Subject: Robot arm for laying plywood sheets

Hello,

We build wall-panel lines for timber-house factories and sell them through dealers. We need a floor-standing six-axis robot arm with a vacuum gripper. It takes 2,440 x 1,220 x 12 mm plywood sheets, about 19 kg each, from a stack and lays them on sloping wall frames. Some customers will fit heavier tools, so please rate the arm for 150 kg, tool included, centred up to 250 mm off the flange. Reach to the wrist centre is 3.20 m. It must work over 300 degrees around its foot and return to a place within 0.5 mm at the flange.

Our floor plates have eight M24 threads on an 800 mm circle, in pairs 15 degrees apart about the diagonals. The foot with its plugs, cables aside, may cover 1,250 x 800 mm. Tools bolt to an ISO 9409-1-160-11-M12 flange. Arm and gripper together may weigh 1,600 kg, because of the lifting gear on our sites.

The halls are dusty and get hosed down, at 5 to 50 °C. The arm itself should be sealed to IP67. We supply 400 V three-phase and air at 6 bar. Average draw in our cycle should be 2.8 kW. Our own control cabinet stands beside the arm and is not part of this order. A sheet must not fall if air or power fails, and a fitter must be able to free each joint by hand with the drives off.

We expect 1,500 a year and aim at a works cost of 30,000 euros without the cabinet. I know you are a foundry and machine shop, that your largest machine bed is 1,250 mm long, and that you cannot grind gear teeth.

Regards,
Head of product, panel lines

# The design

**What the load does to the joints**

The sheet is light, so the 150 kg rating sizes the arm. I place its centre 300 mm off the flange, 50 mm beyond the request. The wrist then carries 150 x 9.81 x 0.5 m = 736 N m, about 760 with its own tilting part. At the elbow the payload alone makes 150 x 9.81 x 2.1 m = 3.1 kN m. Forearm and wrist bring that to an estimated 4.87 kN m.

For reach I take a shoulder 320 mm in front of the upright axis, a 1,280 mm lower arm, and a forearm of 1,592.5 mm set 200 mm above the elbow. The lower arm stops at 85 degrees of lean, so the reach is 320 + 1,280 sin 85° + 1,605 = 3,200 mm.

**Holding up the lower arm**

At full lean the shoulder needs an estimated 12 kN m. A drive alone would need nearly twice the reducer I want to buy, and would draw more current against the weight, which works against the 2.8 kW average. A counterweight 600 mm behind the shoulder would have to supply 5.8 kN m to leave 6.2 for the drive, so it would weigh 5,800 / (9.81 x 0.6) = 985 kg. That uses up more than half of the mass limit.

I choose a spring cylinder behind the shoulder, pulling on a pin 225 mm from the axis. Three nested springs give 114 N/mm together. They are compressed 89 mm with the arm upright and 331 mm at full lean, so the pull grows from 10 to 38 kN. At full lean its lever is 219 mm, which gives 8.2 kN m and leaves about 4 for the drive. The drive works hardest near 30 degrees of lean, where the springs give less and about 6.2 remain.

A parallel linkage could keep the elbow's motor and reducer, 75 kg, down at the shoulder. That saves 75 x 9.81 x 1.28 = 0.94 kN m, but it adds a rod with its bearings and limits how far the arm folds back. The springs already cover that load, so the elbow drive rides at the elbow.

**Six drives, three motor sizes**

Axes 1 to 3 share a 32 N m motor. Axes 2 and 3 have bought cycloidal reducers with main bearings:

- Axis 2: 32 x 254 = 8.1 kN m before losses, rated 6.9, needs 6.2.
- Axis 3: 32 x 236 = 7.6 kN m, but the reducer limits it to 4.9. It needs 4.87.
- Axis 1 carries no weight in its direction of turning. Its reducer is hollow for the cables, so the motor stands 177.5 mm off centre and drives through a 24:118 gear pair, 175:1 in all. The rating is 3.1 kN m, with 7.8 at peak.
- Axis 6 has a small cycloidal reducer, 101:1, rated 570 N m. That holds 150 kg up to 0.38 m off its axis.

Axes 4 and 5 also need room for cables. Two more precision reducers would be the easy answer, but the cost aim speaks against them. I use spur gears that we hob and case-harden: 44.9:1 from a 27 N m motor, and 148.6:1 from an 8.5 N m one. Both joints are rated 1,135 N m against the 760 needed.

We cannot grind the teeth, so play has to be adjusted out. The last pinion of each train runs in eccentric sleeves, pressed in at the angle that leaves 0.04 mm in the mesh. On axis 5 that is 0.04 / 105 mm, or 1.3 minutes of arc. With 0.12 mm in each earlier mesh the joint has about 2.5 minutes, which is 0.15 mm at the flange.

**Large pieces on a short bed**

At 1,500 a year, patterns pay for themselves, and welded boxes would cost labour and stress relief on every arm. Base, frame, arms, wrist and spring cylinder are therefore sand-cast in ductile iron with milled or ground seats. Gear, cable and motor covers are cast aluminium.

I divide the forearm into tube, extension and wrist housing, joined by spigots, dowels and twelve M12 screws at each flange. Each fits the 1,250 mm bed. The lower arm does not. A bolted joint in its middle would add mass and two more machined faces, so I keep it whole, with 12 mm walls. It lies aslant on an angle plate, once with each end up, to have its seats roughed. The seats are then ground and the holes drilled in a jig.

The outermost floor screws lie 317 mm to each side of the middle. The foot's edge stands at 360, and the screws sit in bays in its corners, so no feet stick out.

Brackets and flat covers are laser-cut steel. The large plates on the upper arm and the gripper are aluminium.

**Keeping water out and cables alive**

O-rings of 3 mm cord lie in 2.4 mm grooves, a 20% squeeze. Shaft seals close the turning joints, and NBR suits 5 to 50 °C. The base is open below, so its sockets are potted, and split grommets close the ways to the boards, the forearm and the wrist.

Power and signals come in through two connectors of different size, which cannot be swapped. Motor cables, signals, air and the tool's lines rise through a fixed steel tube in axis 1, so the arm can swing without winding them round its outside. The motor and signal cables loop at shoulder and elbow, and those for the wrist run through the hollow forearm. The gripper's feed runs along its outside. The motor cables have thin PTFE cores that bear twisting. The motors are wound for the 400 V supply.

Six sealed buttons on the frame each feed one brake directly from a 24 V line, with no drive needed. A guard plate stands round them.

In a power cut that line is dead, and someone pinned by the arm could not be freed. Each arm therefore needs a portable 24 V battery of 2 Ah, which isn't in the model yet. It is to hang on its charger outside the arm's reach. Its plug must fit the signal connector in place of the cabinet's cable and feed the buttons. One brake draws 0.7 A, so the battery would hold it open for over an hour. A freed joint can sink, and with little or no load the springs can push the lower arm up, so a label on the battery must say to sling the arm and lash it against rising first.

**The gripper**

Four long aluminium profiles and five cross profiles carry twenty 62 mm cups. A twin ejector works from the 6 bar supply, and each half serves ten cups. At -0.6 bar ten cups hold 10 x 3,019 mm² x 0.06 = 1.8 kN in a straight pull, against the sheet's 186 N. Check valves keep the vacuum for a time if air fails, and the suction valves stay open without power. A bought hollow swivel takes air and signals across axis 6. A hanging hose loop would be caught by the turning sheet.

**Putting it together**

The frame gets reducer 1 on the bench, is lowered over the cable tube, and is screwed from below. Reducer 2, its motor and the lower arm follow. The spring cylinder is closed in a press, set on in its two cradles and pinned to the arm. The upper arm and the wrist are built as units and bolted on. Then come cables, covers, oil and gripper. Each motor is held by four screws. Axis 4 has no low drain, so axis 3 tips it to empty it.

**Check against the request**

- Sheet size: met, the cups span 2,064 x 960 mm between their centres.
- 150 kg at 250 mm: not shown yet, to be tested once the forearm can be weighed. The elbow is the tightest, with about 4.8 of its 4.9 kN m at 250 mm and 4.87 at 300 mm. These rest on estimated weights; if the modelled ones bring more than 4.9, reducer 3 must go up a size. The gripper counts within the 150 kg.
- Reach: met, 3,200 mm at full lean.
- Working angle: met, 340 degrees for the 300 asked.
- 0.5 mm at the flange: to be tested. The play of axes 1 to 3, which counts most at full reach, has to be added from the reducer maker's figures. Where the load reverses, 2.5 minutes of arc also moves a sheet's corner, 1,364 mm out, by 1 mm.
- Floor screws and tool flange: met, eight holes for M24 on 800 mm in pairs 15 degrees apart, and eleven M12 threads on 160 mm.
- Foot: met, 1,104 x 720 mm with plugs, within 1,250 x 800.
- Mass: met on paper. The budget is 1,365 kg, and my sum of the pieces comes to about 1,400, of 1,600 allowed. To be weighed.
- IP67, 5 to 50 °C and 2.8 kW average: to be tested.
- 400 V: not shown at top speed, where motor 2 alone makes 370 V. The drop in its windings has to be added, and if that passes what the drive can give, axis 2 must run slower. 6 bar: provided for, the pressure left at the ejector is to be tested.
- Sheet held when air or power fails: provided for if power fails, not yet if air does. The holding time is to be tested. Plywood leaks, so without air the vacuum fades, and the gripper still needs catches for the sheet.
- Freeing joints by hand: met with the drives off, one button per axis, fed by the 24 V line. In a power cut it stays open until the portable battery is added.
- 30,000 euros: not costed. Hobbed gears, shared motors and our own castings serve it.

Some weak spots remain to be mended. The cable loops at axes 3 and 5, and the signal and hose bundles in axis 1, bend tighter than catalogue figures in places, so the harness is a wearing part. Before release these bends must be widened, or cables and hoses rated for them chosen. With this gripper on, the controller must keep axis 5 short of its ends. It must also keep axis 3 short of its rear end while the lower arm leans back, or the valves strike the air stand. I still have to work out these angles for the buyer's cabinet. Top speeds will not be reached with full load at full reach.

design.py (build123d, millimetres) builds the pieces and their assembly, and ends with product, the parts list, where each made piece names the folder of its shop programs. Its other words: bodies: what moves as one, the first standing still; joins: how the copies of a body hold; joints: a tree, each at 0 in the pose drawn; loops: pins that close a linkage; couples: gears, screws, belts and cables; springs: their two ends; order: each copy with the way it comes from, and how far; show: about six seconds of the product at work; stands: false if it is held, hung or bolted down; mounted: what a wall, door or bench holds; yearly: how many are made in a year; spec: the ratings, loads, sizes and flows of such a product; drives: what moves each axis; tools: tool points with their payload; harnesses: wires and cables with their ends, holds and runs, cut to length; tolerances: datums, sizes and fits that matter, by piece. Part 1 of 6:

FILE: design.py
"""Six-axis industrial robot arm, 150 kg at 3.20 m, with a vacuum gripper for plywood sheets."""

import math
from functools import cache
from typing import NamedTuple

from build123d import *


# ---------------------------------------------------------------- kinds of sizes
# A feature lies along "X", "Y" or "Z"; its points across that axis are (y, z), (x, z) or (x, y).

PITCH = {3: 0.5, 4: 0.7, 5: 0.8, 6: 1, 8: 1.25, 10: 1.5, 12: 1.75, 16: 2, 20: 2.5, 24: 3}
TAP_DRILL = {3: 2.5, 4: 3.3, 5: 4.2, 6: 5, 8: 6.8, 10: 8.5, 12: 10.2, 16: 14, 20: 17.5, 24: 21}
CLEARANCE = {3: 3.4, 4: 4.5, 5: 5.5, 6: 6.6, 8: 9, 10: 11, 12: 13.5, 16: 17.5, 20: 22}
CAP_HEAD = {3: (5.5, 2.5), 4: (7, 3), 5: (8.5, 4), 6: (10, 5), 8: (13, 6), 10: (16, 8), 12: (18, 10), 16: (24, 14), 20: (30, 17)}  # ISO 4762
LEAD_IN, EDGE_BREAK = 0.8, 0.5
SLIP = 0.06  # off a spigot's diameter
CLOSE = 0.02  # off a ground spigot that centres a gear
PRESS = 0.03  # on a pressed shaft's diameter
DOWEL_POSITION, SEAT_POSITIONS = 0.04, (0.05, 0.06)  # across the zone of a dowel hole, of a gear shaft's seat, and of a larger seat
JOURNAL = 0.02  # on a bearing journal's diameter, m5
CORD, GROOVE_WIDTH, GROOVE_DEPTH = 3, 4, 2.4  # O-rings are squeezed 20% and fill 74% of their groove
GASKET, GASKET_GAP = 1, 0.8  # as cut, and as squeezed
SHIM = 1  # DIN 988, picked to set the preload of a pair of tapered bearings
END_FLOAT = 0.3  # of a gear shaft between its two roller bearings
DOWEL = (8, 24)
GAUGE_PIN = 6  # passes through a reamed hole in each link where an axis is mastered
CUT = Mode.SUBTRACT
CENTRE = (0, 0)


def spot(axis, across, level):
    u, v = across
    return Vector({"X": (level, u, v), "Y": (u, level, v), "Z": (u, v, level)}[axis])


def polar(radius, angle, about=CENTRE):
    return about[0] + radius * math.cos(math.radians(angle)), about[1] + radius * math.sin(math.radians(angle))


def ring_of(count, circle, first=0, about=CENTRE):
    return tuple(polar(circle / 2, first + 360 * k / count, about) for k in range(count))


def grid(us, vs):
    return tuple((u, v) for u in us for v in vs)


def facing(at, z, x=None):
    """The place of a piece whose own z points along z."""
    return Plane(at, x_dir=x or ((0, 1, 0) if abs(Vector(z).X) > 0.9 else (1, 0, 0)), z_dir=z).location


class Drilling(NamedTuple):
    """A drilled hole; tapped to the depth of its thread, or reamed."""
    at: Vector
    along: Vector
    d: float
    depth: float
    tap: float = 0
    thread: float = 0
    pitch: float = 0
    reamed: bool = False


def hole(axis, across, mouth, floor, d, reamed=False):
    return Drilling(spot(axis, across, mouth), spot(axis, CENTRE, floor - mouth).normalized(), d, abs(floor - mouth), reamed=reamed)


def tapped_hole(axis, across, mouth, floor, m, fine=0):
    pitch, plain = fine or PITCH[m], hole(axis, across, mouth, floor, m - fine if fine else TAP_DRILL[m])
    return plain._replace(depth=plain.depth + 2 * pitch, tap=m, thread=plain.depth, pitch=pitch)


def gauge_hole(axis, across, mouth, floor):
    return hole(axis, across, mouth, floor, GAUGE_PIN, True)


def dowel_holes(axis, points, face, side, pressed, play=0.03):
    """Half of each dowel is pressed into one piece, and half slides into the other; the metal lies toward side."""
    d, length = DOWEL
    return [hole(axis, p, face, face + side * (length / 2 + (0 if pressed else 2)), d if pressed else d + play, True) for p in points]


def carried(place, holes):
    return [h._replace(at=(place * Pos(h.at)).position, along=(place * Pos(h.along)).position - place.position) for h in holes]


class Screws(NamedTuple):
    """A pattern of screws: their heads bear at the level of seat, and their threads begin at joint."""
    axis: str
    points: tuple
    seat: float
    joint: float
    m: int
    length: int

    @property
    def way(self):
        return math.copysign(1, self.joint - self.seat)

    @property
    def places(self):
        return [facing(spot(self.axis, p, self.seat), spot(self.axis, CENTRE, -self.way)) for p in self.points]

    def clear(self, d=0):
        return [hole(self.axis, p, self.seat, self.joint, d or CLEARANCE[self.m]) for p in self.points]

    def tapped(self, through=0):
        depth = (through or self.length - abs(self.joint - self.seat)) + 2 * PITCH[self.m]
        return [tapped_hole(self.axis, p, self.joint, self.joint + self.way * depth, self.m) for p in self.points]

    def counterbores(self, mouth, d):
        return [Seat(self.axis, p, mouth, self.seat, d, 0, False) for p in self.points]


class Seat(NamedTuple):
    """A milled or ground bore with a flat floor and a lead-in; cored in a casting, or cut from the solid."""
    axis: str
    at: tuple
    mouth: float
    floor: float
    d: float
    lead: float = LEAD_IN
    cored: bool = True


class Ring(NamedTuple):
    """A bearing or a shaft seal."""
    name: str
    bore: float
    outside: float
    width: float
    grams: int

    @property
    def seat(self):
        """The bore that holds a bearing's outer ring, N7."""
        return self.outside - 0.03


class Teeth(NamedTuple):
    """Involute spur teeth; backlash comes off each tooth's thickness."""
    module: float
    count: int
    shift: float = 0
    angle: int = 20
    backlash: float = 0.06

    @property
    def radius(self):
        return self.module * self.count / 2

    @property
    def tip(self):
        return self.radius + self.module * (1 + self.shift)


class Motor(NamedTuple):
    """A servo motor, from its flange face at z = 0 back to the seat of its cover."""
    name: str
    side: int
    corners: int
    circle: int
    m: int
    pilot: int
    length: int
    shaft: int
    socket: int
    rotor: int
    plugs: int
    cover_screws: int
    kg: float
    plug_pair: tuple = ("Large power plug", "Signal plug")

    @property
    def box_ring(self):
        return self.side - 32

    @property
    def flange_ring(self):
        return min(self.box_ring, self.pilot + 18)

    def sockets(self):
        """Each plug, and its place in the mouth of its socket."""
        return {plug: facing((self.side / 2 + SOCKET_BOSS, MOTOR_PLUGS[plug][0], self.plugs), FORE) for plug in self.plug_pair}

    def screws(self):
        return Screws("Z", ring_of(4, self.circle, 45), 2.5 * self.m - 8, 0, self.m, int(2.5 * self.m + 10))

    def cover(self):
        points = ring_of(8, self.side - 16, 45)[:7] if self.cover_screws == 7 else ring_of(4, self.side - 16)
        return Screws("Z", points, 5, 0, 5, 12)


class Reducer(NamedTuple):
    """A cycloidal reducer, from its output face at z = 0 back toward the motor. case: its steps as (diameter, to z)."""
    name: str
    ratio: float
    carrier: int
    spigot: int
    case: tuple
    case_screws: Screws
    output_screws: Screws
    motor: Motor
    motor_at: int
    kg: float


def rim_points(circles, inset, arcs, flanks):
    """Points round a hull of circles, inset from its edge: (circle, angle) on arcs, (circle, share of the way to the next) on flanks."""
    points = [polar(circles[k][2] - inset, angle, circles[k]) for k, angle in arcs]
    for k, share in flanks:
        a, b = tangents(circles, inset)[k][1:]
        points.append((a[0] + (b[0] - a[0]) * share, a[1] + (b[1] - a[1]) * share))
    return tuple(points)


def tangents(circles, inset=0):
    """For circles (u, v, radius) in anticlockwise order: the direction in which each flank looks, and its two ends."""
    flanks = []
    for a, b in zip(circles, (*circles[1:], circles[0])):
        look = math.degrees(math.atan2(b[1] - a[1], b[0] - a[0]) - math.acos((a[2] - b[2]) / math.dist(a[:2], b[:2])))
        flanks.append((look, polar(a[2] - inset, look, a), polar(b[2] - inset, look, b)))
    return flanks


def oblong(u0, u1, v0, v1, r):
    """A rounded rectangle, as the circles in its corners."""
    return (u1 - r, v0 + r, r), (u1 - r, v1 - r, r), (u0 + r, v1 - r, r), (u0 + r, v0 + r, r)


def stepped(start, steps, lead=LEAD_IN):
    """One side of a turned profile from the level start, through steps of (diameter, to level); lead chamfers both ends (negative in a bore)."""
    points = []
    for d, end in steps:
        points += [(d / 2, start), (d / 2, end)]
        start = end
    (r0, z0), (r1, z1) = points[0], points[-1]
    return [(r0 - lead, z0), (r0, z0 + abs(lead)), *points[1:-1], (r1, z1 - abs(lead)), (r1 - lead, z1)] if lead else points


def meshed(gear, turn, mate, toward):
    """How far a mate is turned that lies in the direction toward from a gear, for their teeth to mesh."""
    return toward + 180 + 180 / mate.count + (toward - turn) * gear.count / mate.count


# ---------------------------------------------------------------- axes
SHOULDER = (320, 780)
LOWER_ARM = 1280
ELBOW_RISE = 200
FOREARM = 1592.5
FLANGE = 200
POSE = {1: -40, 2: -56, 3: 46, 4: 35, 5: 44, 6: -40}
RANGE = {1: (-170, 170), 2: (-65, 85), 3: (-180, 70), 4: (-300, 300), 5: (-130, 130), 6: (-360, 360)}
SPEED = {1: 100, 2: 90, 3: 90, 4: 170, 5: 120, 6: 190}
# Rated and peak N m: no more than the motor gives through its gears, nor than the reducer is rated for.
# With 150 kg at 300 mm, weight asks at most 6190 of axis 2 beside the balancer, 4870 of axis 3 and 760 of axes 4 and 5.
TORQUE = {1: (3100, 7800), 2: (6900, 16000), 3: (4900, 12250), 4: (1135, 2600), 5: (1135, 2600), 6: (570, 1500)}
ELBOW = (0, LOWER_ARM)
TUBE_AXIS = (0, ELBOW_RISE)
UP, DOWN, LEFT, RIGHT, FORE, AFT = (0, 0, 1), (0, 0, -1), (0, 1, 0), (0, -1, 0), (1, 0, 0), (-1, 0, 0)

ON_BASE = Rot(0, 0, -POSE[1])
ON_FRAME = Location()
ON_ARM = Pos(spot("Y", SHOULDER, 0)) * Rot(0, POSE[2], 0)
ON_HOUSING = ON_ARM * Pos(0, 0, LOWER_ARM) * Rot(0, POSE[3], 0)
ON_TUBE = ON_HOUSING * Pos(0, 0, ELBOW_RISE) * Rot(POSE[4], 0, 0)
ON_WRIST = ON_TUBE * Pos(FOREARM, 0, 0)
ON_TILT = ON_WRIST * Rot(0, POSE[5], 0)
ON_TOOL = ON_TILT * facing((FLANGE, 0, 0), FORE) * Rot(0, 0, POSE[6])

# ---------------------------------------------------------------- bought units
LARGE = Motor("AC servo motor 4.5 kW 32 N m 4000 rpm with 24 V brake 65 N m and resolver", 175, 228, 200, 12, 100, 276, 42, 22, 100, 250, 7, 25)
MEDIUM = Motor("AC servo motor 4.2 kW 27 N m 1500 rpm with 24 V brake 30 N m and resolver", 150, 192, 165, 10, 100, 286, 40, 24, 84, 260, 7, 19)
SMALL = Motor("AC servo motor 1.5 kW 8.5 N m 3300 rpm with 24 V brake 12 N m and resolver", 115, 142, 125, 8, 80, 211, 28, 16, 64, 186, 4, 8,
              ("Small power plug", "Signal plug"))
# Motor 6 has its sockets on axis 5, at the bottom of the trunnion: its plugs latch when pushed home, and a lanyard frees them
PUSH_PULL = ("Push-pull power plug", "Push-pull signal plug")
TILTING = SMALL._replace(name=f"{SMALL.name}, push-pull sockets", plugs=100, plug_pair=PUSH_PULL)
MOTOR_PILOT = 4
MOTOR_SOCKET = 30
MOTOR_COVER = 14
SOCKET_BOSS, PLUG_THREAD, PLUG_GRIP = 5, 8, 20
MOTOR_PLUGS = {"Large power plug": (14, 23, 28), "Small power plug": (11, 17, 21), "Signal plug": (-12, 12, 15),  # off the motor's middle, nose, grip
               "Push-pull power plug": (11, 16, 20), "Push-pull signal plug": (-12, 12, 15)}
LATCH = dict(barb=0.4, start=-7, end=-4)
SPIGOT = 6

REDUCER_1 = "hollow cycloidal reducer, size 320C, 35.6:1, with main bearings, seals and centre gear"
RATIO_1 = 35.6
REDUCER_2 = Reducer("cycloidal reducer, size 700N, 254:1, with main bearings, seals and input gear", 254, 315, 180,
                    ((335, 40), (395, 75), (340, 93), (322, 156)), Screws("Z", ring_of(24, 368), 40, 75, 12, 60),
                    Screws("Z", ring_of(18, 280), -36, 0, 16, 60), LARGE, 185, 90)
REDUCER_3 = Reducer("cycloidal reducer, size 500N, 236:1, with main bearings, seals and input gear", 236, 250, 140,
                    ((272, 28), (325, 58), (274, 73), (256, 120)), Screws("Z", ring_of(20, 300), 28, 58, 12, 50),
                    Screws("Z", ring_of(20, 220), -32, 0, 12, 50), LARGE, 157, 50)
REDUCER_6 = Reducer("cycloidal reducer, size 60N, 101:1, with main bearings, seals, motor flange and input gear", 101, 122, 50,
                    ((146, 30), (180, 54), (146, 76)), Screws("Z", ring_of(12, 164, 15), 30, 54, 8, 40),
                    Screws("Z", ring_of(12, 80), -8, 0, 8, 20), TILTING, 76, 9)
CASE_RINGS, CARRIER_1_RING = {1: 385, 2: 344, 3: 277}, 170

TUBE_FRONT_BEARING = Ring("tapered roller bearing 32026 X, 130 x 200 x 45", 130, 200, 45, 4950)
TUBE_REAR_BEARING = Ring("tapered roller bearing 32020 X, 100 x 150 x 32", 100, 150, 32, 1900)
TILT_BEARING = Ring("tapered roller bearing 32920, 100 x 140 x 25", 100, 140, 25, 1150)
SHAFT_BEARING = Ring("cylindrical roller bearing NJ205, 25 x 52 x 15", 25, 52, 15, 140)
EYE_BEARING = Ring("sealed spherical roller bearing BS2-2207-2RS, 35 x 72 x 28, with grease groove", 35, 72, 28, 520)
CRADLE_BEARING = Ring("sealed PTFE-lined spherical plain bearing GE50 UK-2RS, 50 x 75 x 35", 50, 75, 35, 560)
TURNTABLE_SEAL = Ring("radial shaft seal 110 x 130 x 12 NBR", 110, 130, 12, 75)
TUBE_FRONT_SEAL = Ring("radial shaft seal 160 x 200 x 15 NBR", 160, 200, 15, 260)
TUBE_REAR_SEAL = Ring("radial shaft seal 120 x 140 x 12 NBR", 120, 140, 12, 80)
TILT_SEAL = Ring("radial shaft seal 100 x 120 x 8 NBR", 100, 120, 8, 50)
GREASE_SEAL = Ring("radial shaft seal 120 x 140 x 7.5 NBR", 120, 140, 7.5, 55)  # with a tilt seal it shuts the cable side's bearing in its grease
ROD_WIPER = Ring("rod wiper 50 x 60 x 5, NBR in a steel case", 50, 60, 5, 10)
DAMPER = (50, 30)  # 11 MPa under the loaded forearm, 13 under the lower arm
SEALING_CAP = (32, 7)  # a steel case in 1 mm of rubber, which its bore squeezes 10 to 20%; drawn solid
KEY = (8, 7, 18)  # DIN 6885 A

# ---------------------------------------------------------------- gearing
PINION_1, CENTRE_GEAR = Teeth(2.5, 24, backlash=0.1), Teeth(2.5, 118, backlash=0.1)
# The teeth are hobbed and hardened, and not ground
# The final pinions of axes 4 and 5 run in eccentric sleeves, which take up what seats and quench leave: the mesh is measured in turning dummies,
# and each pair of sleeves is pressed in at the angle that leaves 0.04 mm of play. With 0.12 mm in the meshes before, a joint has 2 to 2.5 minutes of arc
ECCENTRIC = dict(outside=60, throw=0.15)
ECCENTRIC_SEAT = ECCENTRIC["outside"] - PRESS
ECCENTRIC_MARK = hole("Z", (-28, 0), 0, 2, 1.5)  # on its thick side
MOTOR_PINION, FIRST_WHEEL = Teeth(1.5, 14, 0.3), Teeth(1.5, 110, -0.3)
MIDDLE_PINION, MIDDLE_WHEEL = Teeth(2, 23), Teeth(2, 87)
FINAL_PINION, GEAR_4, GEAR_5 = (Teeth(3, count, shift, 25, 0.02) for count, shift in ((14, 0.2), (80, -0.2), (70, -0.2)))  # flanks 1130 MPa, roots 270 at the rated torque
WHEEL_BORE, WHEEL_WIDTH, GEAR_WIDTH, SHAFT_LENGTH = 30, 20, 40, 98
KEYWAY_TOP, KEYWAY_FLOOR = 18.3, 11
WHEEL_HOLES = [hole("Z", p, WHEEL_WIDTH, 0, 25) for p in ring_of(9, 112, 20)]  # for lightness
PINION_1_FACE, MOTOR_PINION_FACE, MIDDLE_FACE, FINAL_FACE = (-67, -33), (-50, -24), (59, 82), (16, 61)
MIDDLE_WHEEL_AT, FINAL_WHEEL_AT = 18, FINAL_FACE[1]

# ---------------------------------------------------------------- cable brackets: z off the boss, y along the cables
BRACKET = dict(width=30, toe=24, heel=20)
LONG_LEG, SHORT_LEG = 100, 50
BRACKET_SHEET = {LONG_LEG: (4, 8), SHORT_LEG: (3, 6)}  # thickness, bend radius
TIE_SLOT, TIE_SPAN = (9, 4), 24
BRACKET_TIES = {LONG_LEG: (56, 80), SHORT_LEG: (30,)}
BRACKET_SCREWS = {leg: Screws("Z", (CENTRE, (-15, 0)), thickness, 0, 8, 16) for leg, (thickness, _) in BRACKET_SHEET.items()}
BRACKET_HOLES = BRACKET_SCREWS[SHORT_LEG].tapped()
CLIP_SCREW = Screws("Z", (CENTRE,), 3, 0, 8, 16)
BASE_BRACKET = facing((-440, 20, 30), UP, RIGHT)
DECK_BRACKET = facing((125, -105, 366), UP, (0.6, 0.8, 0))
RIM_BRACKET = facing((318, -290, 444), UP, AFT)
TOWER_BRACKET = facing((70, 95, 500), AFT, RIGHT)
ARM_WINDOWS = ((45, 620), (25, 830))
ARM_BRACKETS = [facing((x - 3, -308, z), LEFT) for x, z in ARM_WINDOWS]
ELBOW_BRACKET = facing((31, -166, LOWER_ARM), RIGHT, AFT)  # holds the power cables on axis 3
TOP_BRACKET = facing((180, -40, 320), UP, (0.96, -0.28, 0))
CASE_BRACKET = facing((-140, 215, 122), DOWN, LEFT)
CLIP_AT = Rot(-30, 0, 0) * facing((-447, 0, 114), UP, RIGHT)
CLIP = dict(bore=15, outside=21, reach=20, width=20)  # DIN 3016


def bracket_holes(*places):
    return [h for place in places for h in carried(place, BRACKET_HOLES)]


def damper_holes(*places):
    return [h for place in places for h in carried(place, [tapped_hole("Z", CENTRE, 0, -18, 10)])]


def plug_holes(depth, *places):
    """Ports to DIN 3852: the sealing ring lies on a spot face, square to the thread."""
    return [h for place in places for h in carried(place, [tapped_hole("Z", CENTRE, 0, -16, 16, 1.5)._replace(depth=depth)])]


def nipple_hole(depth, place):
    return carried(place, [tapped_hole("Z", CENTRE, 0, -8, 6)._replace(depth=depth)])


def shaft_seats(axis, at, d, mouth, way, set_back=0):
    """The pocket of a gear shaft's bearing or of its sleeve, relieved under the inner ring."""
    floor = mouth + way * SHAFT_BEARING.width
    return [Seat(axis, at, mouth + way * set_back, floor, d), Seat(axis, at, floor, floor + 1.5 * way, 42, 0, False)]


# ---------------------------------------------------------------- base
BASE_OUTLINE = tuple((x, y, 42) for x, y in ((335, 235), (250, 318), (-250, 318), (-335, 235), (-335, -235), (-250, -318), (250, -318), (335, -235)))
BASE_REAR, BASE_WALL, ROOF_WALL = -624, 16, 25
FOOT, BASE_SKIRT, BASE_ROOF, BASE_CEILING, BASE_DECK = 48, 92, 188, 160, 195
# The flanks above the skirt: z, share of the outline's corner places, corner radius
BASE_FLANKS = ((BASE_SKIRT, 1, 39), (128, 0.84, 80), (164, 0.55, 154), (BASE_ROOF, 0.3, 200))
BOX_SIDE, BOX_TOP, BOX_FRONT = 185, 212, -345
FOOT_PADS = ring_of(4, 830, 45)
FOOT_PAD_D = 164
ANCHORS = tuple(polar(400, corner + off) for corner in (45, 135, 225, 315) for off in (-7.5, 7.5))  # M24 floor screws
GUIDE_HOLES = [hole("Z", p, FOOT, -2, 16, True) for p in ring_of(4, 800, 45)]  # two of them take the floor's guide pins
STOP_RADIUS = 312
CABLE_TUBE = dict(outside=110, bore=96, collar=142, seat=23, length=208)
CARRIER_1_SCREWS = Screws("Z", ring_of(18, 290), BASE_CEILING, BASE_DECK, 16, 60)
PLATE, PANEL = 3, 5
CONNECTOR_PLATE_AT = facing((BASE_REAR, 0, 110), AFT, RIGHT)
CONNECTOR_PLATE = oblong(-BOX_SIDE, BOX_SIDE, -100, 100, 8)
CONNECTOR_PLATE_SCREWS = Screws("Z", grid((-173, 173), (-70, 0, 70)), PANEL, 0, 6, 16)
SOCKETS = {"Power": ((85, 15), 103), "Signal": ((-105, 15), 83)}  # middle and screw span of bulkhead housings 16B and 10B: neither hood fits the other
SOCKET_SCREWS = {name: Screws("Z", grid((x - span / 2, x + span / 2), (y - 16, y + 16)), PANEL + 5, PANEL, 4, 10) for name, ((x, y), span) in SOCKETS.items()}
SOCKET_BACK, SOCKET_FACE, HOOD_MOUTH = -14, 33, 103
AIR_INLET, INLET_ENDS = (-10, -45), (-18, 26)
CONNECTOR_PLATE_HOLES = [*(h for screws in SOCKET_SCREWS.values() for h in screws.tapped(PANEL)), tapped_hole("Z", AIR_INLET, PANEL, -2, 16, 1)]
LOCK_NUT = (24, 8)  # ISO 4035 M16 x 1
EARTH_AT = facing((-555, -70, 34), UP, LEFT)  # a pad that is ground bright and masked from the paint
EARTH_BAR = dict(length=100, side=12, pitch=8, ways=7)
EARTH_PAD = oblong(-54, 54, -10, 10, 8)
EARTH_SCREWS = Screws("Z", grid((-42, 42), (0,)), EARTH_BAR["side"], 0, 6, 25)
# Each motor cable's braid is folded back over its jacket and strapped to one bar of the comb by a stainless steel tie; the post is bright too
COMB_AT = Pos(-524, 7, 94)
COMB = dict(pitch=13, slot=(8, 3), outline=oblong(-10, 20, -126, 14, 5))
COMB_POST = oblong(-2, 18, -126, -88, 8)
COMB_SCREWS = Screws("Z", grid((8,), (-116, -98)), PLATE, 0, 6, 16)
BASE_DRAIN = facing((0, 280, 170), LEFT)
DRAIN_WAY = [hole("Y", (0, BASE_DRAIN.position.Z), BASE_DRAIN.position.Y - 95, 72, 12), hole("Z", (0, 75), BASE_DECK - 12, BASE_DRAIN.position.Z, 8)]
GAUGE_1, STOP_1_TOP = (-270, 0), 262
REAR_COVER = dict(thickness=2, radius=3, skirt=110, side=BOX_SIDE + 2, rear=BASE_REAR, front=BOX_FRONT - 45)
REAR_COVER_SCREWS = Screws("Z", grid((-595, -420), (-166, 166)), BOX_TOP + REAR_COVER["thickness"], BOX_TOP, 6, 16)
TUBE_SEAT = BASE_CEILING + CABLE_TUBE["seat"]
BASE_SEATS = [Seat("Z", CENTRE, BASE_DECK, TUBE_SEAT, 160), Seat("Z", CENTRE, TUBE_SEAT, BASE_CEILING - 8, CABLE_TUBE["outside"], 0),
              Seat("Z", CENTRE, TUBE_SEAT, TUBE_SEAT - GROOVE_WIDTH, CABLE_TUBE["outside"] + 2 * GROOVE_DEPTH, 0.5, False),
              *(Seat("Z", p, FOOT + 1, FOOT - 2, 56, 0, False) for p in ANCHORS)]
BASE_HOLES = [*(hole("Z", p, FOOT - 2, 0, 30) for p in ANCHORS), *GUIDE_HOLES, *carried(EARTH_AT, EARTH_SCREWS.tapped()), *carried(COMB_AT, COMB_SCREWS.tapped()),
              *CARRIER_1_SCREWS.clear(), *carried(CONNECTOR_PLATE_AT, CONNECTOR_PLATE_SCREWS.tapped()),
              *REAR_COVER_SCREWS.tapped(), *bracket_holes(BASE_BRACKET), *plug_holes(95, BASE_DRAIN), *DRAIN_WAY, gauge_hole("Z", GAUGE_1, STOP_1_TOP, STOP_1_TOP - 12)]

# ---------------------------------------------------------------- frame
TURNTABLE_R, TURNTABLE, FRAME_DECK, TUB_RIM, SHELF_TOP, PLATFORM = 245, 280, 362, 440, 396, 400
CASE_1_SCREWS = Screws("Z", ring_of(16, 425, 18.75), 225, TURNTABLE, 16, 80)
MOTOR_1_ANGLE = 120
MOTOR_1 = polar(PINION_1.radius + CENTRE_GEAR.radius, MOTOR_1_ANGLE)
MOTOR_1_SEAT = FRAME_DECK + 4
MOTOR_1_AT = facing((*MOTOR_1, MOTOR_1_SEAT), UP)
HUB_2_R, HUB_2_FACE = 244, -20
REDUCER_2_AT = facing(spot("Y", SHOULDER, HUB_2_FACE), LEFT, AFT)
CARRIER_2_AT = facing((0, HUB_2_FACE, 0), LEFT)
MOTOR_2_SEAT = HUB_2_FACE + REDUCER_2.motor_at
MOTOR_2_AT = REDUCER_2_AT * Pos(0, 0, REDUCER_2.motor_at)
TOWER = ((298, 470, 140), (401, 688, 170), (143, 700, 58), (126, 380, 40))
# The bowl swells out of the turntable into the tub in front and the balancer's shelf behind, which leads 19 kN and 6.3 kN m from the outer cradle into it
# z: the circles in its corners, from the outer cradle round the front to the inner cradle
BOWL = {299: ((-104, -136, 66), (-56, -146, 64), (40, -50, 148), (62, 15, 160), (35, 50, 156), (-140, -6, 76)),
        325: ((-160, -235, 72), (-90, -245, 68), (95, -100, 140), (140, 33, 147), (72, 80, 140), (-170, -16, 66)),
        350: ((-200, -352, 58), (-92, -358, 56), (150, -150, 130), (205, 50, 135), (110, 110, 120), (-208, 0, 56)),
        370: ((-234, -408, 44), (-90, -404, 48), (176, -176, 124), (238, 53, 125), (132, 126, 110), (-236, 16, 46)),
        SHELF_TOP: ((-262, -420, 38), (-88, -410, 48), (204, -204, 116), (273, 56, 112), (157, 143, 98), (-262, 30, 38)),
        TUB_RIM: ((-272, -424, 38), (-86, -414, 48), (235, -235, 105), (316, 58, 92), (190, 165, 80), (-272, 34, 38))}
TROUGH = ((100, FRAME_DECK, 80), (164, PLATFORM), (164, TUB_RIM))  # one side, from the middle of the balancer
STOP_PIN_AT = facing((STOP_RADIUS, 0, 322), DOWN)
STOP_PIN = dict(d=42, length=95, socket=48, boss=76)  # 390 MPa under the 11.4 kN m of an emergency stop
DOG_SCREW = dict(m=10, length=20, dog=7, point=5)  # ISO 4028
DOG_SCREW_AT = facing((STOP_PIN["d"] / 2 + DOG_SCREW["length"] - DOG_SCREW["point"], 0, -14), FORE)
STOP_PIN_HOLES = [hole("X", (0, DOG_SCREW_AT.position.Z), STOP_PIN["d"] / 2, STOP_PIN["d"] / 2 - 6, 7.5)]
STOP_2_ANGLE, GAUGE_2_ANGLE = 53, 68  # axis 2 is mastered leaning back by the difference
STOP_2_AT = Rot(0, -STOP_2_ANGLE, 0)  # on the lower arm, x outward from axis 2
STOP_2_RADIUS, STOP_HALF, STOP_GAP = 276, 24, 3
DAMPER_SEAT = STOP_HALF + STOP_GAP + DAMPER[1]
REAR_STOP_AT, FRONT_STOP_AT = (Pos(ON_ARM.position) * Rot(0, lean, 0) * STOP_2_AT for lean in RANGE[2])
STOP_2_Y, STOP_2_END, GAUGE_2_RADIUS = 22, 48, 264
# The split rubber blocks that close the board recess: place, window, and the (middle, diameter) of the holes for motor 1, motor 2 and the signals.
# Where a bundle passes a grommet, its cables are bedded in butyl sealant
CABLE_ENTRIES = {"Front": (facing((260, 1, 455), RIGHT), oblong(-55, 55, -35, 35, 30), (((-32, 0), 8.1), ((-12, 0), 9.5), ((25, 0), 20))),
                 "Rear": (facing((82, 156, 594), AFT, LEFT), oblong(-38, 38, -34, 34, 28), (((9, -20), 8.1), ((16, 8), 9.5), ((-13, -18), 12)))}
ENTRY_DEPTH = 16
BOARD_BOX, BOARD_FACE = (240, 520), 285
BOARD_BOX_AT = facing(spot("Y", BOARD_BOX, BOARD_FACE), LEFT, AFT)
BOARD_COVER_AT = BOARD_BOX_AT * Pos(0, 0, GASKET_GAP)
BOARD_COVER = oblong(-125, 125, -130, 130, 30)
BOARD_COVER_HEIGHT = 18
BOARD_COVER_SCREWS = Screws("Z", grid((-116, 116), (-95, 0, 95)), 6, 0, 6, 16)
BOARD_COVER_SEATS = BOARD_COVER_SCREWS.counterbores(BOARD_COVER_HEIGHT, 12)
FRAME_PLUGS = [facing((40, 150, FRAME_DECK + 4), UP), facing((55, -150, FRAME_DECK + 4), UP),
               *(facing(spot("Y", polar(128, a, SHOULDER), MOTOR_2_SEAT), LEFT) for a in (90, 0, 180))]
LEVEL_1_ANGLE, PORT_BAND_R = 75, TURNTABLE_R + 7
LEVEL_1 = facing((*polar(PORT_BAND_R + 7, LEVEL_1_ANGLE), 308), LEFT)
DRAIN_2 = facing(spot("Y", polar(210, -62, SHOULDER), 180), LEFT)
GUSSET_PADS = [facing((x, 226, z), LEFT) for x, z in ((95, 540), (95, 495), (95, 395), (48, 395))]

# ---------------------------------------------------------------- balancer: z along the rod, from the trunnions
PIVOT, BALANCER_Y = (-349, 638), -194
EYE_RADIUS = 225
EYE = polar(EYE_RADIUS, math.degrees(math.atan2(PIVOT[1] - SHOULDER[1], PIVOT[0] - SHOULDER[0])))
PIVOT_AT = spot("Y", PIVOT, BALANCER_Y)
EYE_AT = (ON_ARM * Pos(spot("Y", EYE, BALANCER_Y))).position
ON_BALANCER = facing(PIVOT_AT, EYE_AT - PIVOT_AT, LEFT)


def eye_distance(lean):
    span = math.dist(PIVOT, SHOULDER)
    return math.sqrt(span**2 + EYE_RADIUS**2 - 2 * span * EYE_RADIUS * math.cos(math.radians(lean)))


CAN_R, CAN_BORE, CAN_FLANGE, CAN_REAR, CAN_FLOOR, CAN_FRONT = 165, 155, 190, -156, 341, 360  # 8 mm of spare stroke with the arm upright
TRUNNION_ROOT = 190
END_PLATE = 15
END_PLATE_SCREWS = Screws("Z", ring_of(10, 352, 18), CAN_REAR - END_PLATE, CAN_REAR, 12, 40)
ROD_D, ROD_LENGTH = 50, 500
SLEEVE = dict(outside=66, flange=110, lip=16, length=110)
SLEEVE_SCREWS = Screws("Z", ring_of(4, 92, 45), SLEEVE["lip"], 0, 8, 30)
SLEEVE_NIPPLE = facing((0, SLEEVE["flange"] / 2, 6), LEFT)
SLEEVE_HOLES = [*SLEEVE_SCREWS.clear(), *nipple_hole(32, SLEEVE_NIPPLE)]
EYE_R, EYE_WIDTH, EYE_NECK = 50, 36, 75
EYE_OUTLINE = ((0, 0, EYE_R), (-17, 8 - EYE_NECK, 8), (17, 8 - EYE_NECK, 8))
PISTON_R, PISTON_THICKNESS, PISTON_HUB, ROD_SEAT = 150, 18, 24, 14
PISTON_AT = eye_distance(POSE[2]) - EYE_NECK - ROD_LENGTH - ROD_SEAT
PISTON_SCREW = Screws("Z", (CENTRE,), -2, ROD_SEAT, 16, 50)
SPRING_LENGTH = CAN_FLOOR - PISTON_AT
# 114 N/mm together: 10 kN with the arm upright, 38 kN at 85 degrees. Wound in turn left and right, peened and preset
OUTER_SPRING, MIDDLE_SPRING, INNER_SPRING = (dict(wire=wire, outer=outer, active_coils=coils, free_length=560)
                                             for wire, outer, coils in ((28, 300, 5), (22, 236, 6.75), (17, 184, 9.25)))
SPRING_PILOT = (63, 73)  # radii of the ring that centres the inner spring
CAN_SEATS = [Seat("Z", CENTRE, CAN_FRONT, CAN_FLOOR - 6, SLEEVE["outside"])]
CAN_HOLES = [*END_PLATE_SCREWS.tapped(32), *carried(Pos(0, 0, CAN_FRONT), SLEEVE_SCREWS.tapped(CAN_FRONT - CAN_FLOOR))]
EYE_SEATS = [Seat("X", CENTRE, EYE_WIDTH / 2, -EYE_BEARING.width / 2, EYE_BEARING.seat),
             Seat("X", CENTRE, -EYE_BEARING.width / 2, -EYE_WIDTH / 2 - 4, 64, 0)]
EYE_NIPPLE = Pos(0, 0, EYE_R)
EYE_HOLES = [tapped_hole("Z", CENTRE, -EYE_NECK, -EYE_NECK + 46, 24), *nipple_hole(16, EYE_NIPPLE)]
ROD_HOLES = [tapped_hole("Z", CENTRE, 0, 42, 16), tapped_hole("Z", CENTRE, ROD_LENGTH, ROD_LENGTH - 42, 24)]
PISTON_VENTS = ring_of(4, 110)
PISTON_HOLES = [*PISTON_SCREW.clear(), *(hole("Z", p, 2, -PISTON_THICKNESS, 8) for p in PISTON_VENTS)]
PISTON_SEATS = [Seat("Z", CENTRE, PISTON_HUB, ROD_SEAT, ROD_D + SLIP), *PISTON_SCREW.counterbores(-PISTON_THICKNESS, 26)]
CRADLE_SPREAD, CRADLE_R, CRADLE_BOSS, CRADLE_WEB = 210, 62, 22, 11
CRADLE_SOLE = PLATFORM - PIVOT[1]
CRADLE_FOOT = oblong(60, 278, -42, 42, 14)
CRADLES_AT = [Pos(spot("Y", PIVOT, BALANCER_Y + side * CRADLE_SPREAD)) for side in (-1, 1)]
CRADLE_SCREWS = Screws("Z", grid((104, 250), (-28, 28)), CRADLE_SOLE + 24, CRADLE_SOLE, 16, 50)
CRADLE_LANDS = [oblong(x - 15, x + 15, *sorted((y / 2, 1.48 * y)), 3) for x, y in CRADLE_SCREWS.points]  # milled under the heads
DRESS_PLATE = 8
DRESS_SCREWS = Screws("Y", ((-36, -87), (13, -87), (-5, -142), (37, -142)), -CRADLE_BOSS - DRESS_PLATE, -CRADLE_BOSS, 8, 20)
STAND_SCREWS = DRESS_SCREWS._replace(seat=CRADLE_BOSS + DRESS_PLATE, joint=CRADLE_BOSS)
CRADLE_SEATS = [Seat("Y", CENTRE, CRADLE_BOSS, -CRADLE_BOSS - 0.5, CRADLE_BEARING.seat)]
CRADLE_HOLES = [*CRADLE_SCREWS.clear(), *DRESS_SCREWS.tapped(2 * CRADLE_BOSS)]

FRAME_SEATS = [Seat("Z", CENTRE, TURNTABLE, TURNTABLE + 14, 380),
               Seat("Z", (STOP_RADIUS, 0), STOP_PIN_AT.position.Z, STOP_PIN_AT.position.Z + STOP_PIN["socket"], STOP_PIN["d"]),
               Seat("Z", CENTRE, FRAME_DECK, FRAME_DECK - TURNTABLE_SEAL.width, TURNTABLE_SEAL.outside),
               Seat("Z", MOTOR_1, MOTOR_1_SEAT, MOTOR_1_SEAT - 10, LARGE.pilot),
               Seat("Y", SHOULDER, 0, HUB_2_FACE + REDUCER_2.case[1][1], 404),
               Seat("Y", SHOULDER, HUB_2_FACE + REDUCER_2.case[1][1], HUB_2_FACE + REDUCER_2.case[2][1] + 2, REDUCER_2.case[2][0]),
               Seat("Y", SHOULDER, MOTOR_2_SEAT, MOTOR_2_SEAT - 10, LARGE.pilot)]
CRADLE_THREADS = [h._replace(depth=72) if at is CRADLES_AT[0] else h  # those of the outer cradle are drilled through the shelf
                  for at in CRADLES_AT for h in carried(at, CRADLE_SCREWS.tapped())]
FRAME_HOLES = [*CASE_1_SCREWS.tapped(), *carried(REDUCER_2_AT, REDUCER_2.case_screws.tapped()),
               *carried(MOTOR_1_AT, LARGE.screws().tapped()), *carried(MOTOR_2_AT, LARGE.screws().tapped(23)),
               *CRADLE_THREADS, *carried(BOARD_BOX_AT, BOARD_COVER_SCREWS.tapped()), *plug_holes(32, *FRAME_PLUGS),
               *carried(STOP_PIN_AT * DOG_SCREW_AT, [tapped_hole("Z", CENTRE, 3, -19, DOG_SCREW["m"])]), *bracket_holes(DECK_BRACKET, RIM_BRACKET, TOWER_BRACKET),
               *(h for at in GUSSET_PADS for h in carried(at, [tapped_hole("Z", CENTRE, 0, -12, 8)])),
               *plug_holes(86, LEVEL_1), *plug_holes(72, DRAIN_2), gauge_hole("Z", GAUGE_1, TURNTABLE + 2, TURNTABLE + 16),
               gauge_hole("Y", polar(GAUGE_2_RADIUS, GAUGE_2_ANGLE, SHOULDER), 86, STOP_2_END + 3)]

# ---------------------------------------------------------------- boards behind the frame's cover
BOARD_THICKNESS = 1.6
MEASURING_BOARD, BRAKE_BOARD = (120, 150), (70, 190)
MEASURING_BOARD_AT, BRAKE_BOARD_AT = facing((-40, 28, 0), DOWN), facing((64, 0, 0), DOWN)
MEASURING_BOARD_SCREWS = Screws("Z", grid((-55, 55), (-70, 0, 70)), BOARD_THICKNESS, 0, 3, 8)
BRAKE_BOARD_SCREWS = Screws("Z", grid((-30, 30), (-88, 0, 88)), BOARD_THICKNESS, 0, 3, 8)
BATTERY_AT = facing((-40, -80, 0), DOWN)
BATTERY_SCREWS = Screws("Z", grid((-44, 44), (0,)), 2, 0, 3, 8)
BOARD_POSTS = [h for at, screws in ((MEASURING_BOARD_AT, MEASURING_BOARD_SCREWS), (BRAKE_BOARD_AT, BRAKE_BOARD_SCREWS),
                                    (BATTERY_AT, BATTERY_SCREWS)) for h in carried(at, screws.tapped())]
BUTTONS, BUTTON_HEIGHT = grid((0,), range(-55, 56, 22)), 17.5
GUARD_AT = Pos(BRAKE_BOARD_AT.position.X, 0, BOARD_COVER_HEIGHT)
GUARD_SCREWS = Screws("Z", grid((-15, 15), range(-66, 67, 44)), PLATE + GASKET_GAP, 0, 4, 10)
GUARD = oblong(-22, 22, -82, 82, 15)
BOARD_COVER_HOLES = [*BOARD_COVER_SCREWS.clear(), *BOARD_POSTS, *carried(GUARD_AT, GUARD_SCREWS.tapped()),
                     *carried(GUARD_AT, [hole("Z", p, 0, -6, 14) for p in BUTTONS])]

# ---------------------------------------------------------------- lower arm: z from axis 2 to axis 3
ARM_WALL, ARM_PARTING = 12, -240
# z, back, front, outer face, inner face, bevel at the back, bevel at the front
ARM_ROWS = ((0, -186, 186, -305, -42, 60, 40), (120, -166, 212, -328, -46, 66, 36), (240, -126, 235, -335, -66, 66, 34),
            (380, -113, 237, -335, -106, 64, 34), (630, -128, 218, -335, -149, 56, 32), (860, -152, 192, -335, -158, 48, 30),
            (1080, -174, 170, -335, -158, 42, 28), (1190, -167, 162, -330, -158, 38, 28), (1280, -148, 148, -318, -158, 36, 30))
DISH_R, DISH_BORE, DISH_RIM = 196, 166, -76
HUB_3_R, HUB_3_BORE, HUB_3_FACE = 152, 128, -135
EARS = ((-250, -222), (-166, -118))
PIN_HEAD, PIN_PILOT = 45, 12
PIN_SEAT = hole("Y", EYE, EARS[1][0], EARS[1][0] + PIN_PILOT + 2, EYE_BEARING.bore)
CARRIER_3_AT = facing(spot("Y", ELBOW, HUB_3_FACE), LEFT)
STOP_2_LUG = ((180, -104), (180, -30), (STOP_2_RADIUS - 26, -8, 6), (STOP_2_RADIUS - 26, STOP_2_END), (STOP_2_RADIUS + 26, STOP_2_END), (STOP_2_RADIUS + 34, -104))
STOP_3_ANGLE, STOP_3_RADIUS, STOP_3_Y = 35, 228, -184
STOP_3_AT = Rot(0, -STOP_3_ANGLE, 0)  # on the arm housing, x outward from axis 3
# Where that lug stands at each end of its range, and the side on which it meets a damper's face
STOP_3_ENDS = [(Pos(0, 0, LOWER_ARM) * Rot(0, end, 0) * STOP_3_AT, side) for end, side in zip(RANGE[3], (1, -1))]
STOP_3_NOTCH = oblong(STOP_3_RADIUS - 30, STOP_3_RADIUS + 80, STOP_3_Y - 30, -130, 8)
ARM_DAMPERS = [*(STOP_2_AT * facing((STOP_2_RADIUS, STOP_2_Y, side * STOP_HALF), (0, 0, side)) for side in (-1, 1)),
               *(at * facing((STOP_3_RADIUS, STOP_3_Y, side * DAMPER_SEAT), (0, 0, -side)) for at, side in STOP_3_ENDS)]
ARM_PADS = ((105, 1125), (22, 1075), (-62, 1112), (-84, 1080), *ARM_WINDOWS, (-15, 520), (120, 300), (35, 330), (-15, 265))
EQUIPMENT_BOSSES = [facing((x, y, z), LEFT) for x in (-25, 115) for y, z in ((-122, 535), (-138, 685))]
GAUGE_3 = (0, -196)  # from axis 3
ARM_SEATS = [Seat("Y", CENTRE, HUB_2_FACE, HUB_2_FACE - SPIGOT - 1, REDUCER_2.spigot, 0),
             Seat("Y", ELBOW, HUB_3_FACE, HUB_3_FACE - SPIGOT - 1, REDUCER_3.spigot, 0)]
ARM_HOLES = [*carried(CARRIER_2_AT, REDUCER_2.output_screws.clear()), *carried(CARRIER_3_AT, REDUCER_3.output_screws.clear()),
             tapped_hole("Y", EYE, EARS[1][0] + PIN_SEAT.depth, EARS[1][1] + 6, 24), *damper_holes(*ARM_DAMPERS), *bracket_holes(*ARM_BRACKETS, ELBOW_BRACKET),
             *(h for at in EQUIPMENT_BOSSES for h in carried(at, [tapped_hole("Z", CENTRE, 0, -16, 12)])),
             gauge_hole("Y", polar(GAUGE_2_RADIUS, STOP_2_ANGLE), STOP_2_END, STOP_2_END - 12), gauge_hole("Y", (0, LOWER_ARM + GAUGE_3[1]), -158, -172)]

# ---------------------------------------------------------------- arm housing: from axis 3, x along the forearm
REDUCER_3_AT = facing((0, HUB_3_FACE, 0), LEFT)
MOTOR_3_SEAT = HUB_3_FACE + REDUCER_3.motor_at
MOTOR_3_AT = REDUCER_3_AT * Pos(0, 0, REDUCER_3.motor_at)
HOUSING_HUB_R, HOUSING_HUB_FACE, HOUSING_NOSE = 180, -122, 290
MOTOR_4_SEAT, CASE_FLOOR, CASE_JOINT, CASE_BACK, CAP_HEIGHT = -89, -113, -181, -206, 80
TRAIN_4_ANGLE = 15
SHAFT_4 = polar(GEAR_4.radius + FINAL_PINION.radius, TRAIN_4_ANGLE, TUBE_AXIS)
SLEEVE_4 = polar(ECCENTRIC["throw"], TRAIN_4_ANGLE + 90, SHAFT_4)
MOTOR_4 = polar(FIRST_WHEEL.radius + MOTOR_PINION.radius, TRAIN_4_ANGLE, SHAFT_4)
MOTOR_4_AT = facing(spot("X", MOTOR_4, MOTOR_4_SEAT), FORE, DOWN)
RIM = 16
GEAR_CASE = ((*TUBE_AXIS, 152), (MOTOR_4[0] + 35, MOTOR_4[1] - 42, 50), (MOTOR_4[0] + 35, MOTOR_4[1] + 42, 50))
CASE_SCREWS = Screws("X", rim_points(GEAR_CASE, RIM / 2, ((0, 100), (0, 145), (0, 190), (0, 235), (0, 280), (1, -30), (2, 40)),
                                     ((0, 0.35), (0, 0.8), (2, 0.3), (2, 0.7))), CASE_JOINT - 10, CASE_JOINT, 8, 25)
CASE_DOWELS = rim_points(GEAR_CASE, RIM / 2, (), ((0, 0.57), (2, 0.5)))
CAP_R = 112
CAP_AT = facing(spot("X", TUBE_AXIS, CASE_BACK), AFT, (0, 0.6, -0.8))
CAP_SCREWS = Screws("Z", ring_of(4, 2 * CAP_R + 16, 45), 6, 0, 6, 16)
FRONT_BEARING_AT = 225
POST_TOP, VALVE_PLATE = 374, 8
VALVE_PLATE_SCREWS = Screws("Z", grid((35, 268), (-25, 55)), POST_TOP + VALVE_PLATE, POST_TOP, 10, 30)
STOP_LUG = polar(STOP_3_RADIUS, STOP_3_ANGLE)
GAUGE_4 = (0, -116)  # from axis 4
FOREARM_GROMMET_AT = facing(spot("X", TUBE_AXIS, CASE_BACK - 8), AFT, LEFT)
HOUSING_PLUGS = [facing(spot("Y", polar(112, a), MOTOR_3_SEAT), LEFT) for a in (0, 180, 270)]
CASE_PLUGS = [facing((MOTOR_4_SEAT, y, z), FORE) for y, z in ((126, 296), (156, 146))]
HOUSING_SEATS = [Seat("Y", CENTRE, HOUSING_HUB_FACE, HUB_3_FACE + REDUCER_3.case[1][1], 328),
                 Seat("Y", CENTRE, HUB_3_FACE + REDUCER_3.case[1][1], HUB_3_FACE + REDUCER_3.case[2][1] + 2, REDUCER_3.case[2][0]),
                 Seat("Y", CENTRE, MOTOR_3_SEAT, MOTOR_3_SEAT - 10, LARGE.pilot),
                 Seat("X", TUBE_AXIS, HOUSING_NOSE, FRONT_BEARING_AT, TUBE_FRONT_BEARING.seat),
                 Seat("X", MOTOR_4, MOTOR_4_SEAT, CASE_FLOOR - 4, MEDIUM.pilot),
                 Seat("X", TUBE_AXIS, CASE_FLOOR, CASE_FLOOR + TUBE_REAR_BEARING.width, TUBE_REAR_BEARING.seat),
                 *shaft_seats("X", SLEEVE_4, ECCENTRIC_SEAT, CASE_FLOOR, 1), Seat("X", TUBE_AXIS, CASE_JOINT, -136, 249, 0, False)]  # the last clears the axis 4 gear
HOUSING_HOLES = [*carried(REDUCER_3_AT, REDUCER_3.case_screws.tapped()), *carried(MOTOR_3_AT, LARGE.screws().tapped(30)),
                 *carried(MOTOR_4_AT, MEDIUM.screws().tapped(24)), *CASE_SCREWS.tapped(), *VALVE_PLATE_SCREWS.tapped(),
                 *dowel_holes("X", CASE_DOWELS, CASE_JOINT, 1, True), gauge_hole("Y", GAUGE_3, HOUSING_HUB_FACE + 2, -98),
                 gauge_hole("X", (0, ELBOW_RISE + GAUGE_4[1]), HOUSING_NOSE - 1, HOUSING_NOSE - 13),
                 *plug_holes(34, *HOUSING_PLUGS), *plug_holes(24, *CASE_PLUGS), *bracket_holes(TOP_BRACKET, CASE_BRACKET)]
# Both gear covers are clamped metal to metal on flange sealant, and hold 36 kN by friction against 17 kN from their bearings
CASE_COVER_SEATS = [Seat("X", TUBE_AXIS, CASE_JOINT, CASE_JOINT - 16, TUBE_REAR_SEAL.outside), *shaft_seats("X", SLEEVE_4, ECCENTRIC_SEAT, CASE_JOINT - END_FLOAT, -1, -END_FLOAT),
                    Seat("X", TUBE_AXIS, FOREARM_GROMMET_AT.position.X, CASE_JOINT - 13, 124), *CASE_SCREWS.counterbores(CASE_BACK, 19)]
CASE_COVER_HOLES = [*CASE_SCREWS.clear(), *carried(CAP_AT, CAP_SCREWS.tapped()), *dowel_holes("X", CASE_DOWELS, CASE_JOINT, -1, False)]

# ---------------------------------------------------------------- forearm: x from axis 3
TUBE_END, TUBE_BORE, TUBE_JOINT, WRIST_JOINT = -158, 66, 690, 1120

FLANGE_R, FLANGE_THICKNESS, FLANGE_SPIGOT, EXTENSION_R = 108, 25, 146, 74
TUBE_SHOULDER, TUBE_COLLAR = FRONT_BEARING_AT + TUBE_FRONT_BEARING.width, HOUSING_NOSE + 5
GEAR_4_AT = facing((CASE_JOINT + 3, 0, 0), FORE)
GEAR_4_SCREWS = Screws("Z", ring_of(18, 83), 0, 20, 8, 35)  # hold 3470 N m by friction
TUBE_SCREWS = Screws("X", ring_of(12, 190, 15), TUBE_JOINT - FLANGE_THICKNESS, TUBE_JOINT, 12, 50)
WRIST_SCREWS = TUBE_SCREWS._replace(seat=WRIST_JOINT - FLANGE_THICKNESS, joint=WRIST_JOINT)
FLANGE_DOWEL = (0, 95)
RIM_HOLES = [h for turn in range(0, 360, 60) for h in carried(Rot(turn, 0, 0), [tapped_hole("Y", (-FLANGE_THICKNESS / 2, 0), FLANGE_R, FLANGE_R - 12, 8)])]
TUBE_COVERS_AT = [Rot(18 + turn, 0, 0) * facing((462, -90, 0), RIGHT) for turn in (0, 180)]
FOAM, FOAM_GAP = 5, 3.3  # the gasket on its cast pad, as cut and as squeezed
TUBE_COVER = oblong(-105, 105, -27, 27, 24)
TUBE_COVER_SCREWS = Screws("Z", grid((-88, 88), (0,)), PLATE + FOAM_GAP, 0, 6, 16)
TUBE_WINDOW = oblong(-72, 72, -17, 17, 16)
TUBE_HOLES = [*carried(GEAR_4_AT, GEAR_4_SCREWS.tapped()), *TUBE_SCREWS.clear(), *(h for at in TUBE_COVERS_AT for h in carried(at, TUBE_COVER_SCREWS.tapped(20))),
              *dowel_holes("X", [FLANGE_DOWEL], TUBE_JOINT, -1, True), *carried(Pos(TUBE_JOINT, 0, 0), RIM_HOLES), gauge_hole("X", GAUGE_4, TUBE_COLLAR + 1, 308)]
EXTENSION_SEATS = [Seat("X", CENTRE, TUBE_JOINT, TUBE_JOINT + SPIGOT + 2, FLANGE_SPIGOT)]
EXTENSION_HOLES = [*TUBE_SCREWS.tapped(), *WRIST_SCREWS.clear(), *dowel_holes("X", [FLANGE_DOWEL], TUBE_JOINT, 1, False),
                   *dowel_holes("X", [FLANGE_DOWEL], WRIST_JOINT, -1, True), *carried(Pos(WRIST_JOINT, 0, 0), RIM_HOLES)]

# ---------------------------------------------------------------- wrist: from the wrist centre
WRIST_REAR = WRIST_JOINT - FOREARM
# x, right, left, half height, corner radius
WRIST_ROWS = ((-452, -104, 104, 104, 100), (-400, -124, 120, 115, 84), (-330, -142, 131, 127, 62), (-250, -146, 133, 132, 54),
              (-180, -144, 131, 128, 52), (-110, -138, 126, 112, 52))
WRIST_WALL, EXTENSION_WALL = 6, 7
FORK, FORK_BOTTOM = 95, -228
GEAR_FLOOR, GEAR_JOINT, GEAR_ROOF, GEAR_OUTSIDE = -113, -158, -181, -203  # the shafts' bearings end at floor and roof
CHEEK_FLOOR, CABLE_JOINT, CABLE_OUTSIDE = FORK + WRIST_WALL, 140, 176
TILT_BEARING_AT, TILT_BOSSES = 104, {-1: 129, 1: 139}
FINAL_SHAFT_5 = (-GEAR_5.radius - FINAL_PINION.radius, 0)
MIDDLE_SHAFT_5 = (FINAL_SHAFT_5[0] - MIDDLE_WHEEL.radius - MIDDLE_PINION.radius, 0)
SLEEVE_5 = polar(ECCENTRIC["throw"], 90, FINAL_SHAFT_5)
SHAFT_SEATS_5 = ((SLEEVE_5, ECCENTRIC_SEAT), (MIDDLE_SHAFT_5, SHAFT_BEARING.seat))
MOTOR_5 = (MIDDLE_SHAFT_5[0] - FIRST_WHEEL.radius - MOTOR_PINION.radius, 0)
MOTOR_5_SEAT, MOTOR_5_PAD, MOTOR_5_WALL = -89, 136, 19
MOTOR_5_AT = facing(spot("Y", MOTOR_5, MOTOR_5_SEAT), LEFT, FORE)  # its sockets look into the open cable cheek
# The shield keeps the cables off motor 5. Both bundles are tied to its tongue, just inside the cheek, where the twist of axis 4 ends
SHIELD_AT = facing((0, -SMALL.side / 2, SMALL.length - 20), RIGHT)
SHIELD = ((-42, -102, 6), (40, -102, 20), (92, -30, 20), (92, 45, 6), (58, 45, 6), (58, 12, 6), (-42, 12, 6))
SHIELD_SCREWS, SHIELD_TIES = Screws("Z", grid((-14, 0), (0,)), PLATE, 0, 5, 12), grid((77,), (2, 26))
GEAR_CHEEK = ((0, 0, 129), (-188, 4, 120), (*MOTOR_5, 57), (-188, -4, 120))
CABLE_CHEEK = ((0, 0, 122), (-335, 0, 92))
GEAR_COVER_SCREWS = Screws("Y", rim_points(GEAR_CHEEK, RIM / 2, ((0, -70), (0, -24), (0, 24), (0, 70), (1, 100), (2, 180), (3, 260)),
                                           ((0, 0.4), (1, 0.6), (2, 0.4), (3, 0.6))), GEAR_JOINT - 10, GEAR_JOINT, 8, 25)
GEAR_COVER_DOWELS = rim_points(GEAR_CHEEK, RIM / 2, (), ((0, 0.1), (3, 0.25)))
CABLE_COVER_SCREWS = Screws("Y", rim_points(CABLE_CHEEK, RIM / 2, ((0, -35), (0, 35), (1, 150), (1, 210)),
                                            grid((0, 1), (0.08, 0.36, 0.64, 0.92))), CABLE_JOINT + 10, CABLE_JOINT, 8, 25)
WRIST_DAMPER_SCREWS = Screws("X", grid((0,), (-40, 40)), FORK_BOTTOM + 6, FORK_BOTTOM, 8, 20)
WRIST_PLUG_FACE = Seat("Y", (-50, 62), GEAR_OUTSIDE, GEAR_OUTSIDE + 2, 28, 0, False)
WRIST_PLUG, CHEEK_PLUG = facing(spot("Y", WRIST_PLUG_FACE.at, WRIST_PLUG_FACE.floor), RIGHT), facing((134, -138, 0), FORE)
GAUGE_5, GAUGE_6 = (134, 0), 84  # axis 6 is mastered 15 degrees off its zero, between the dowel hole and a thread of the flange
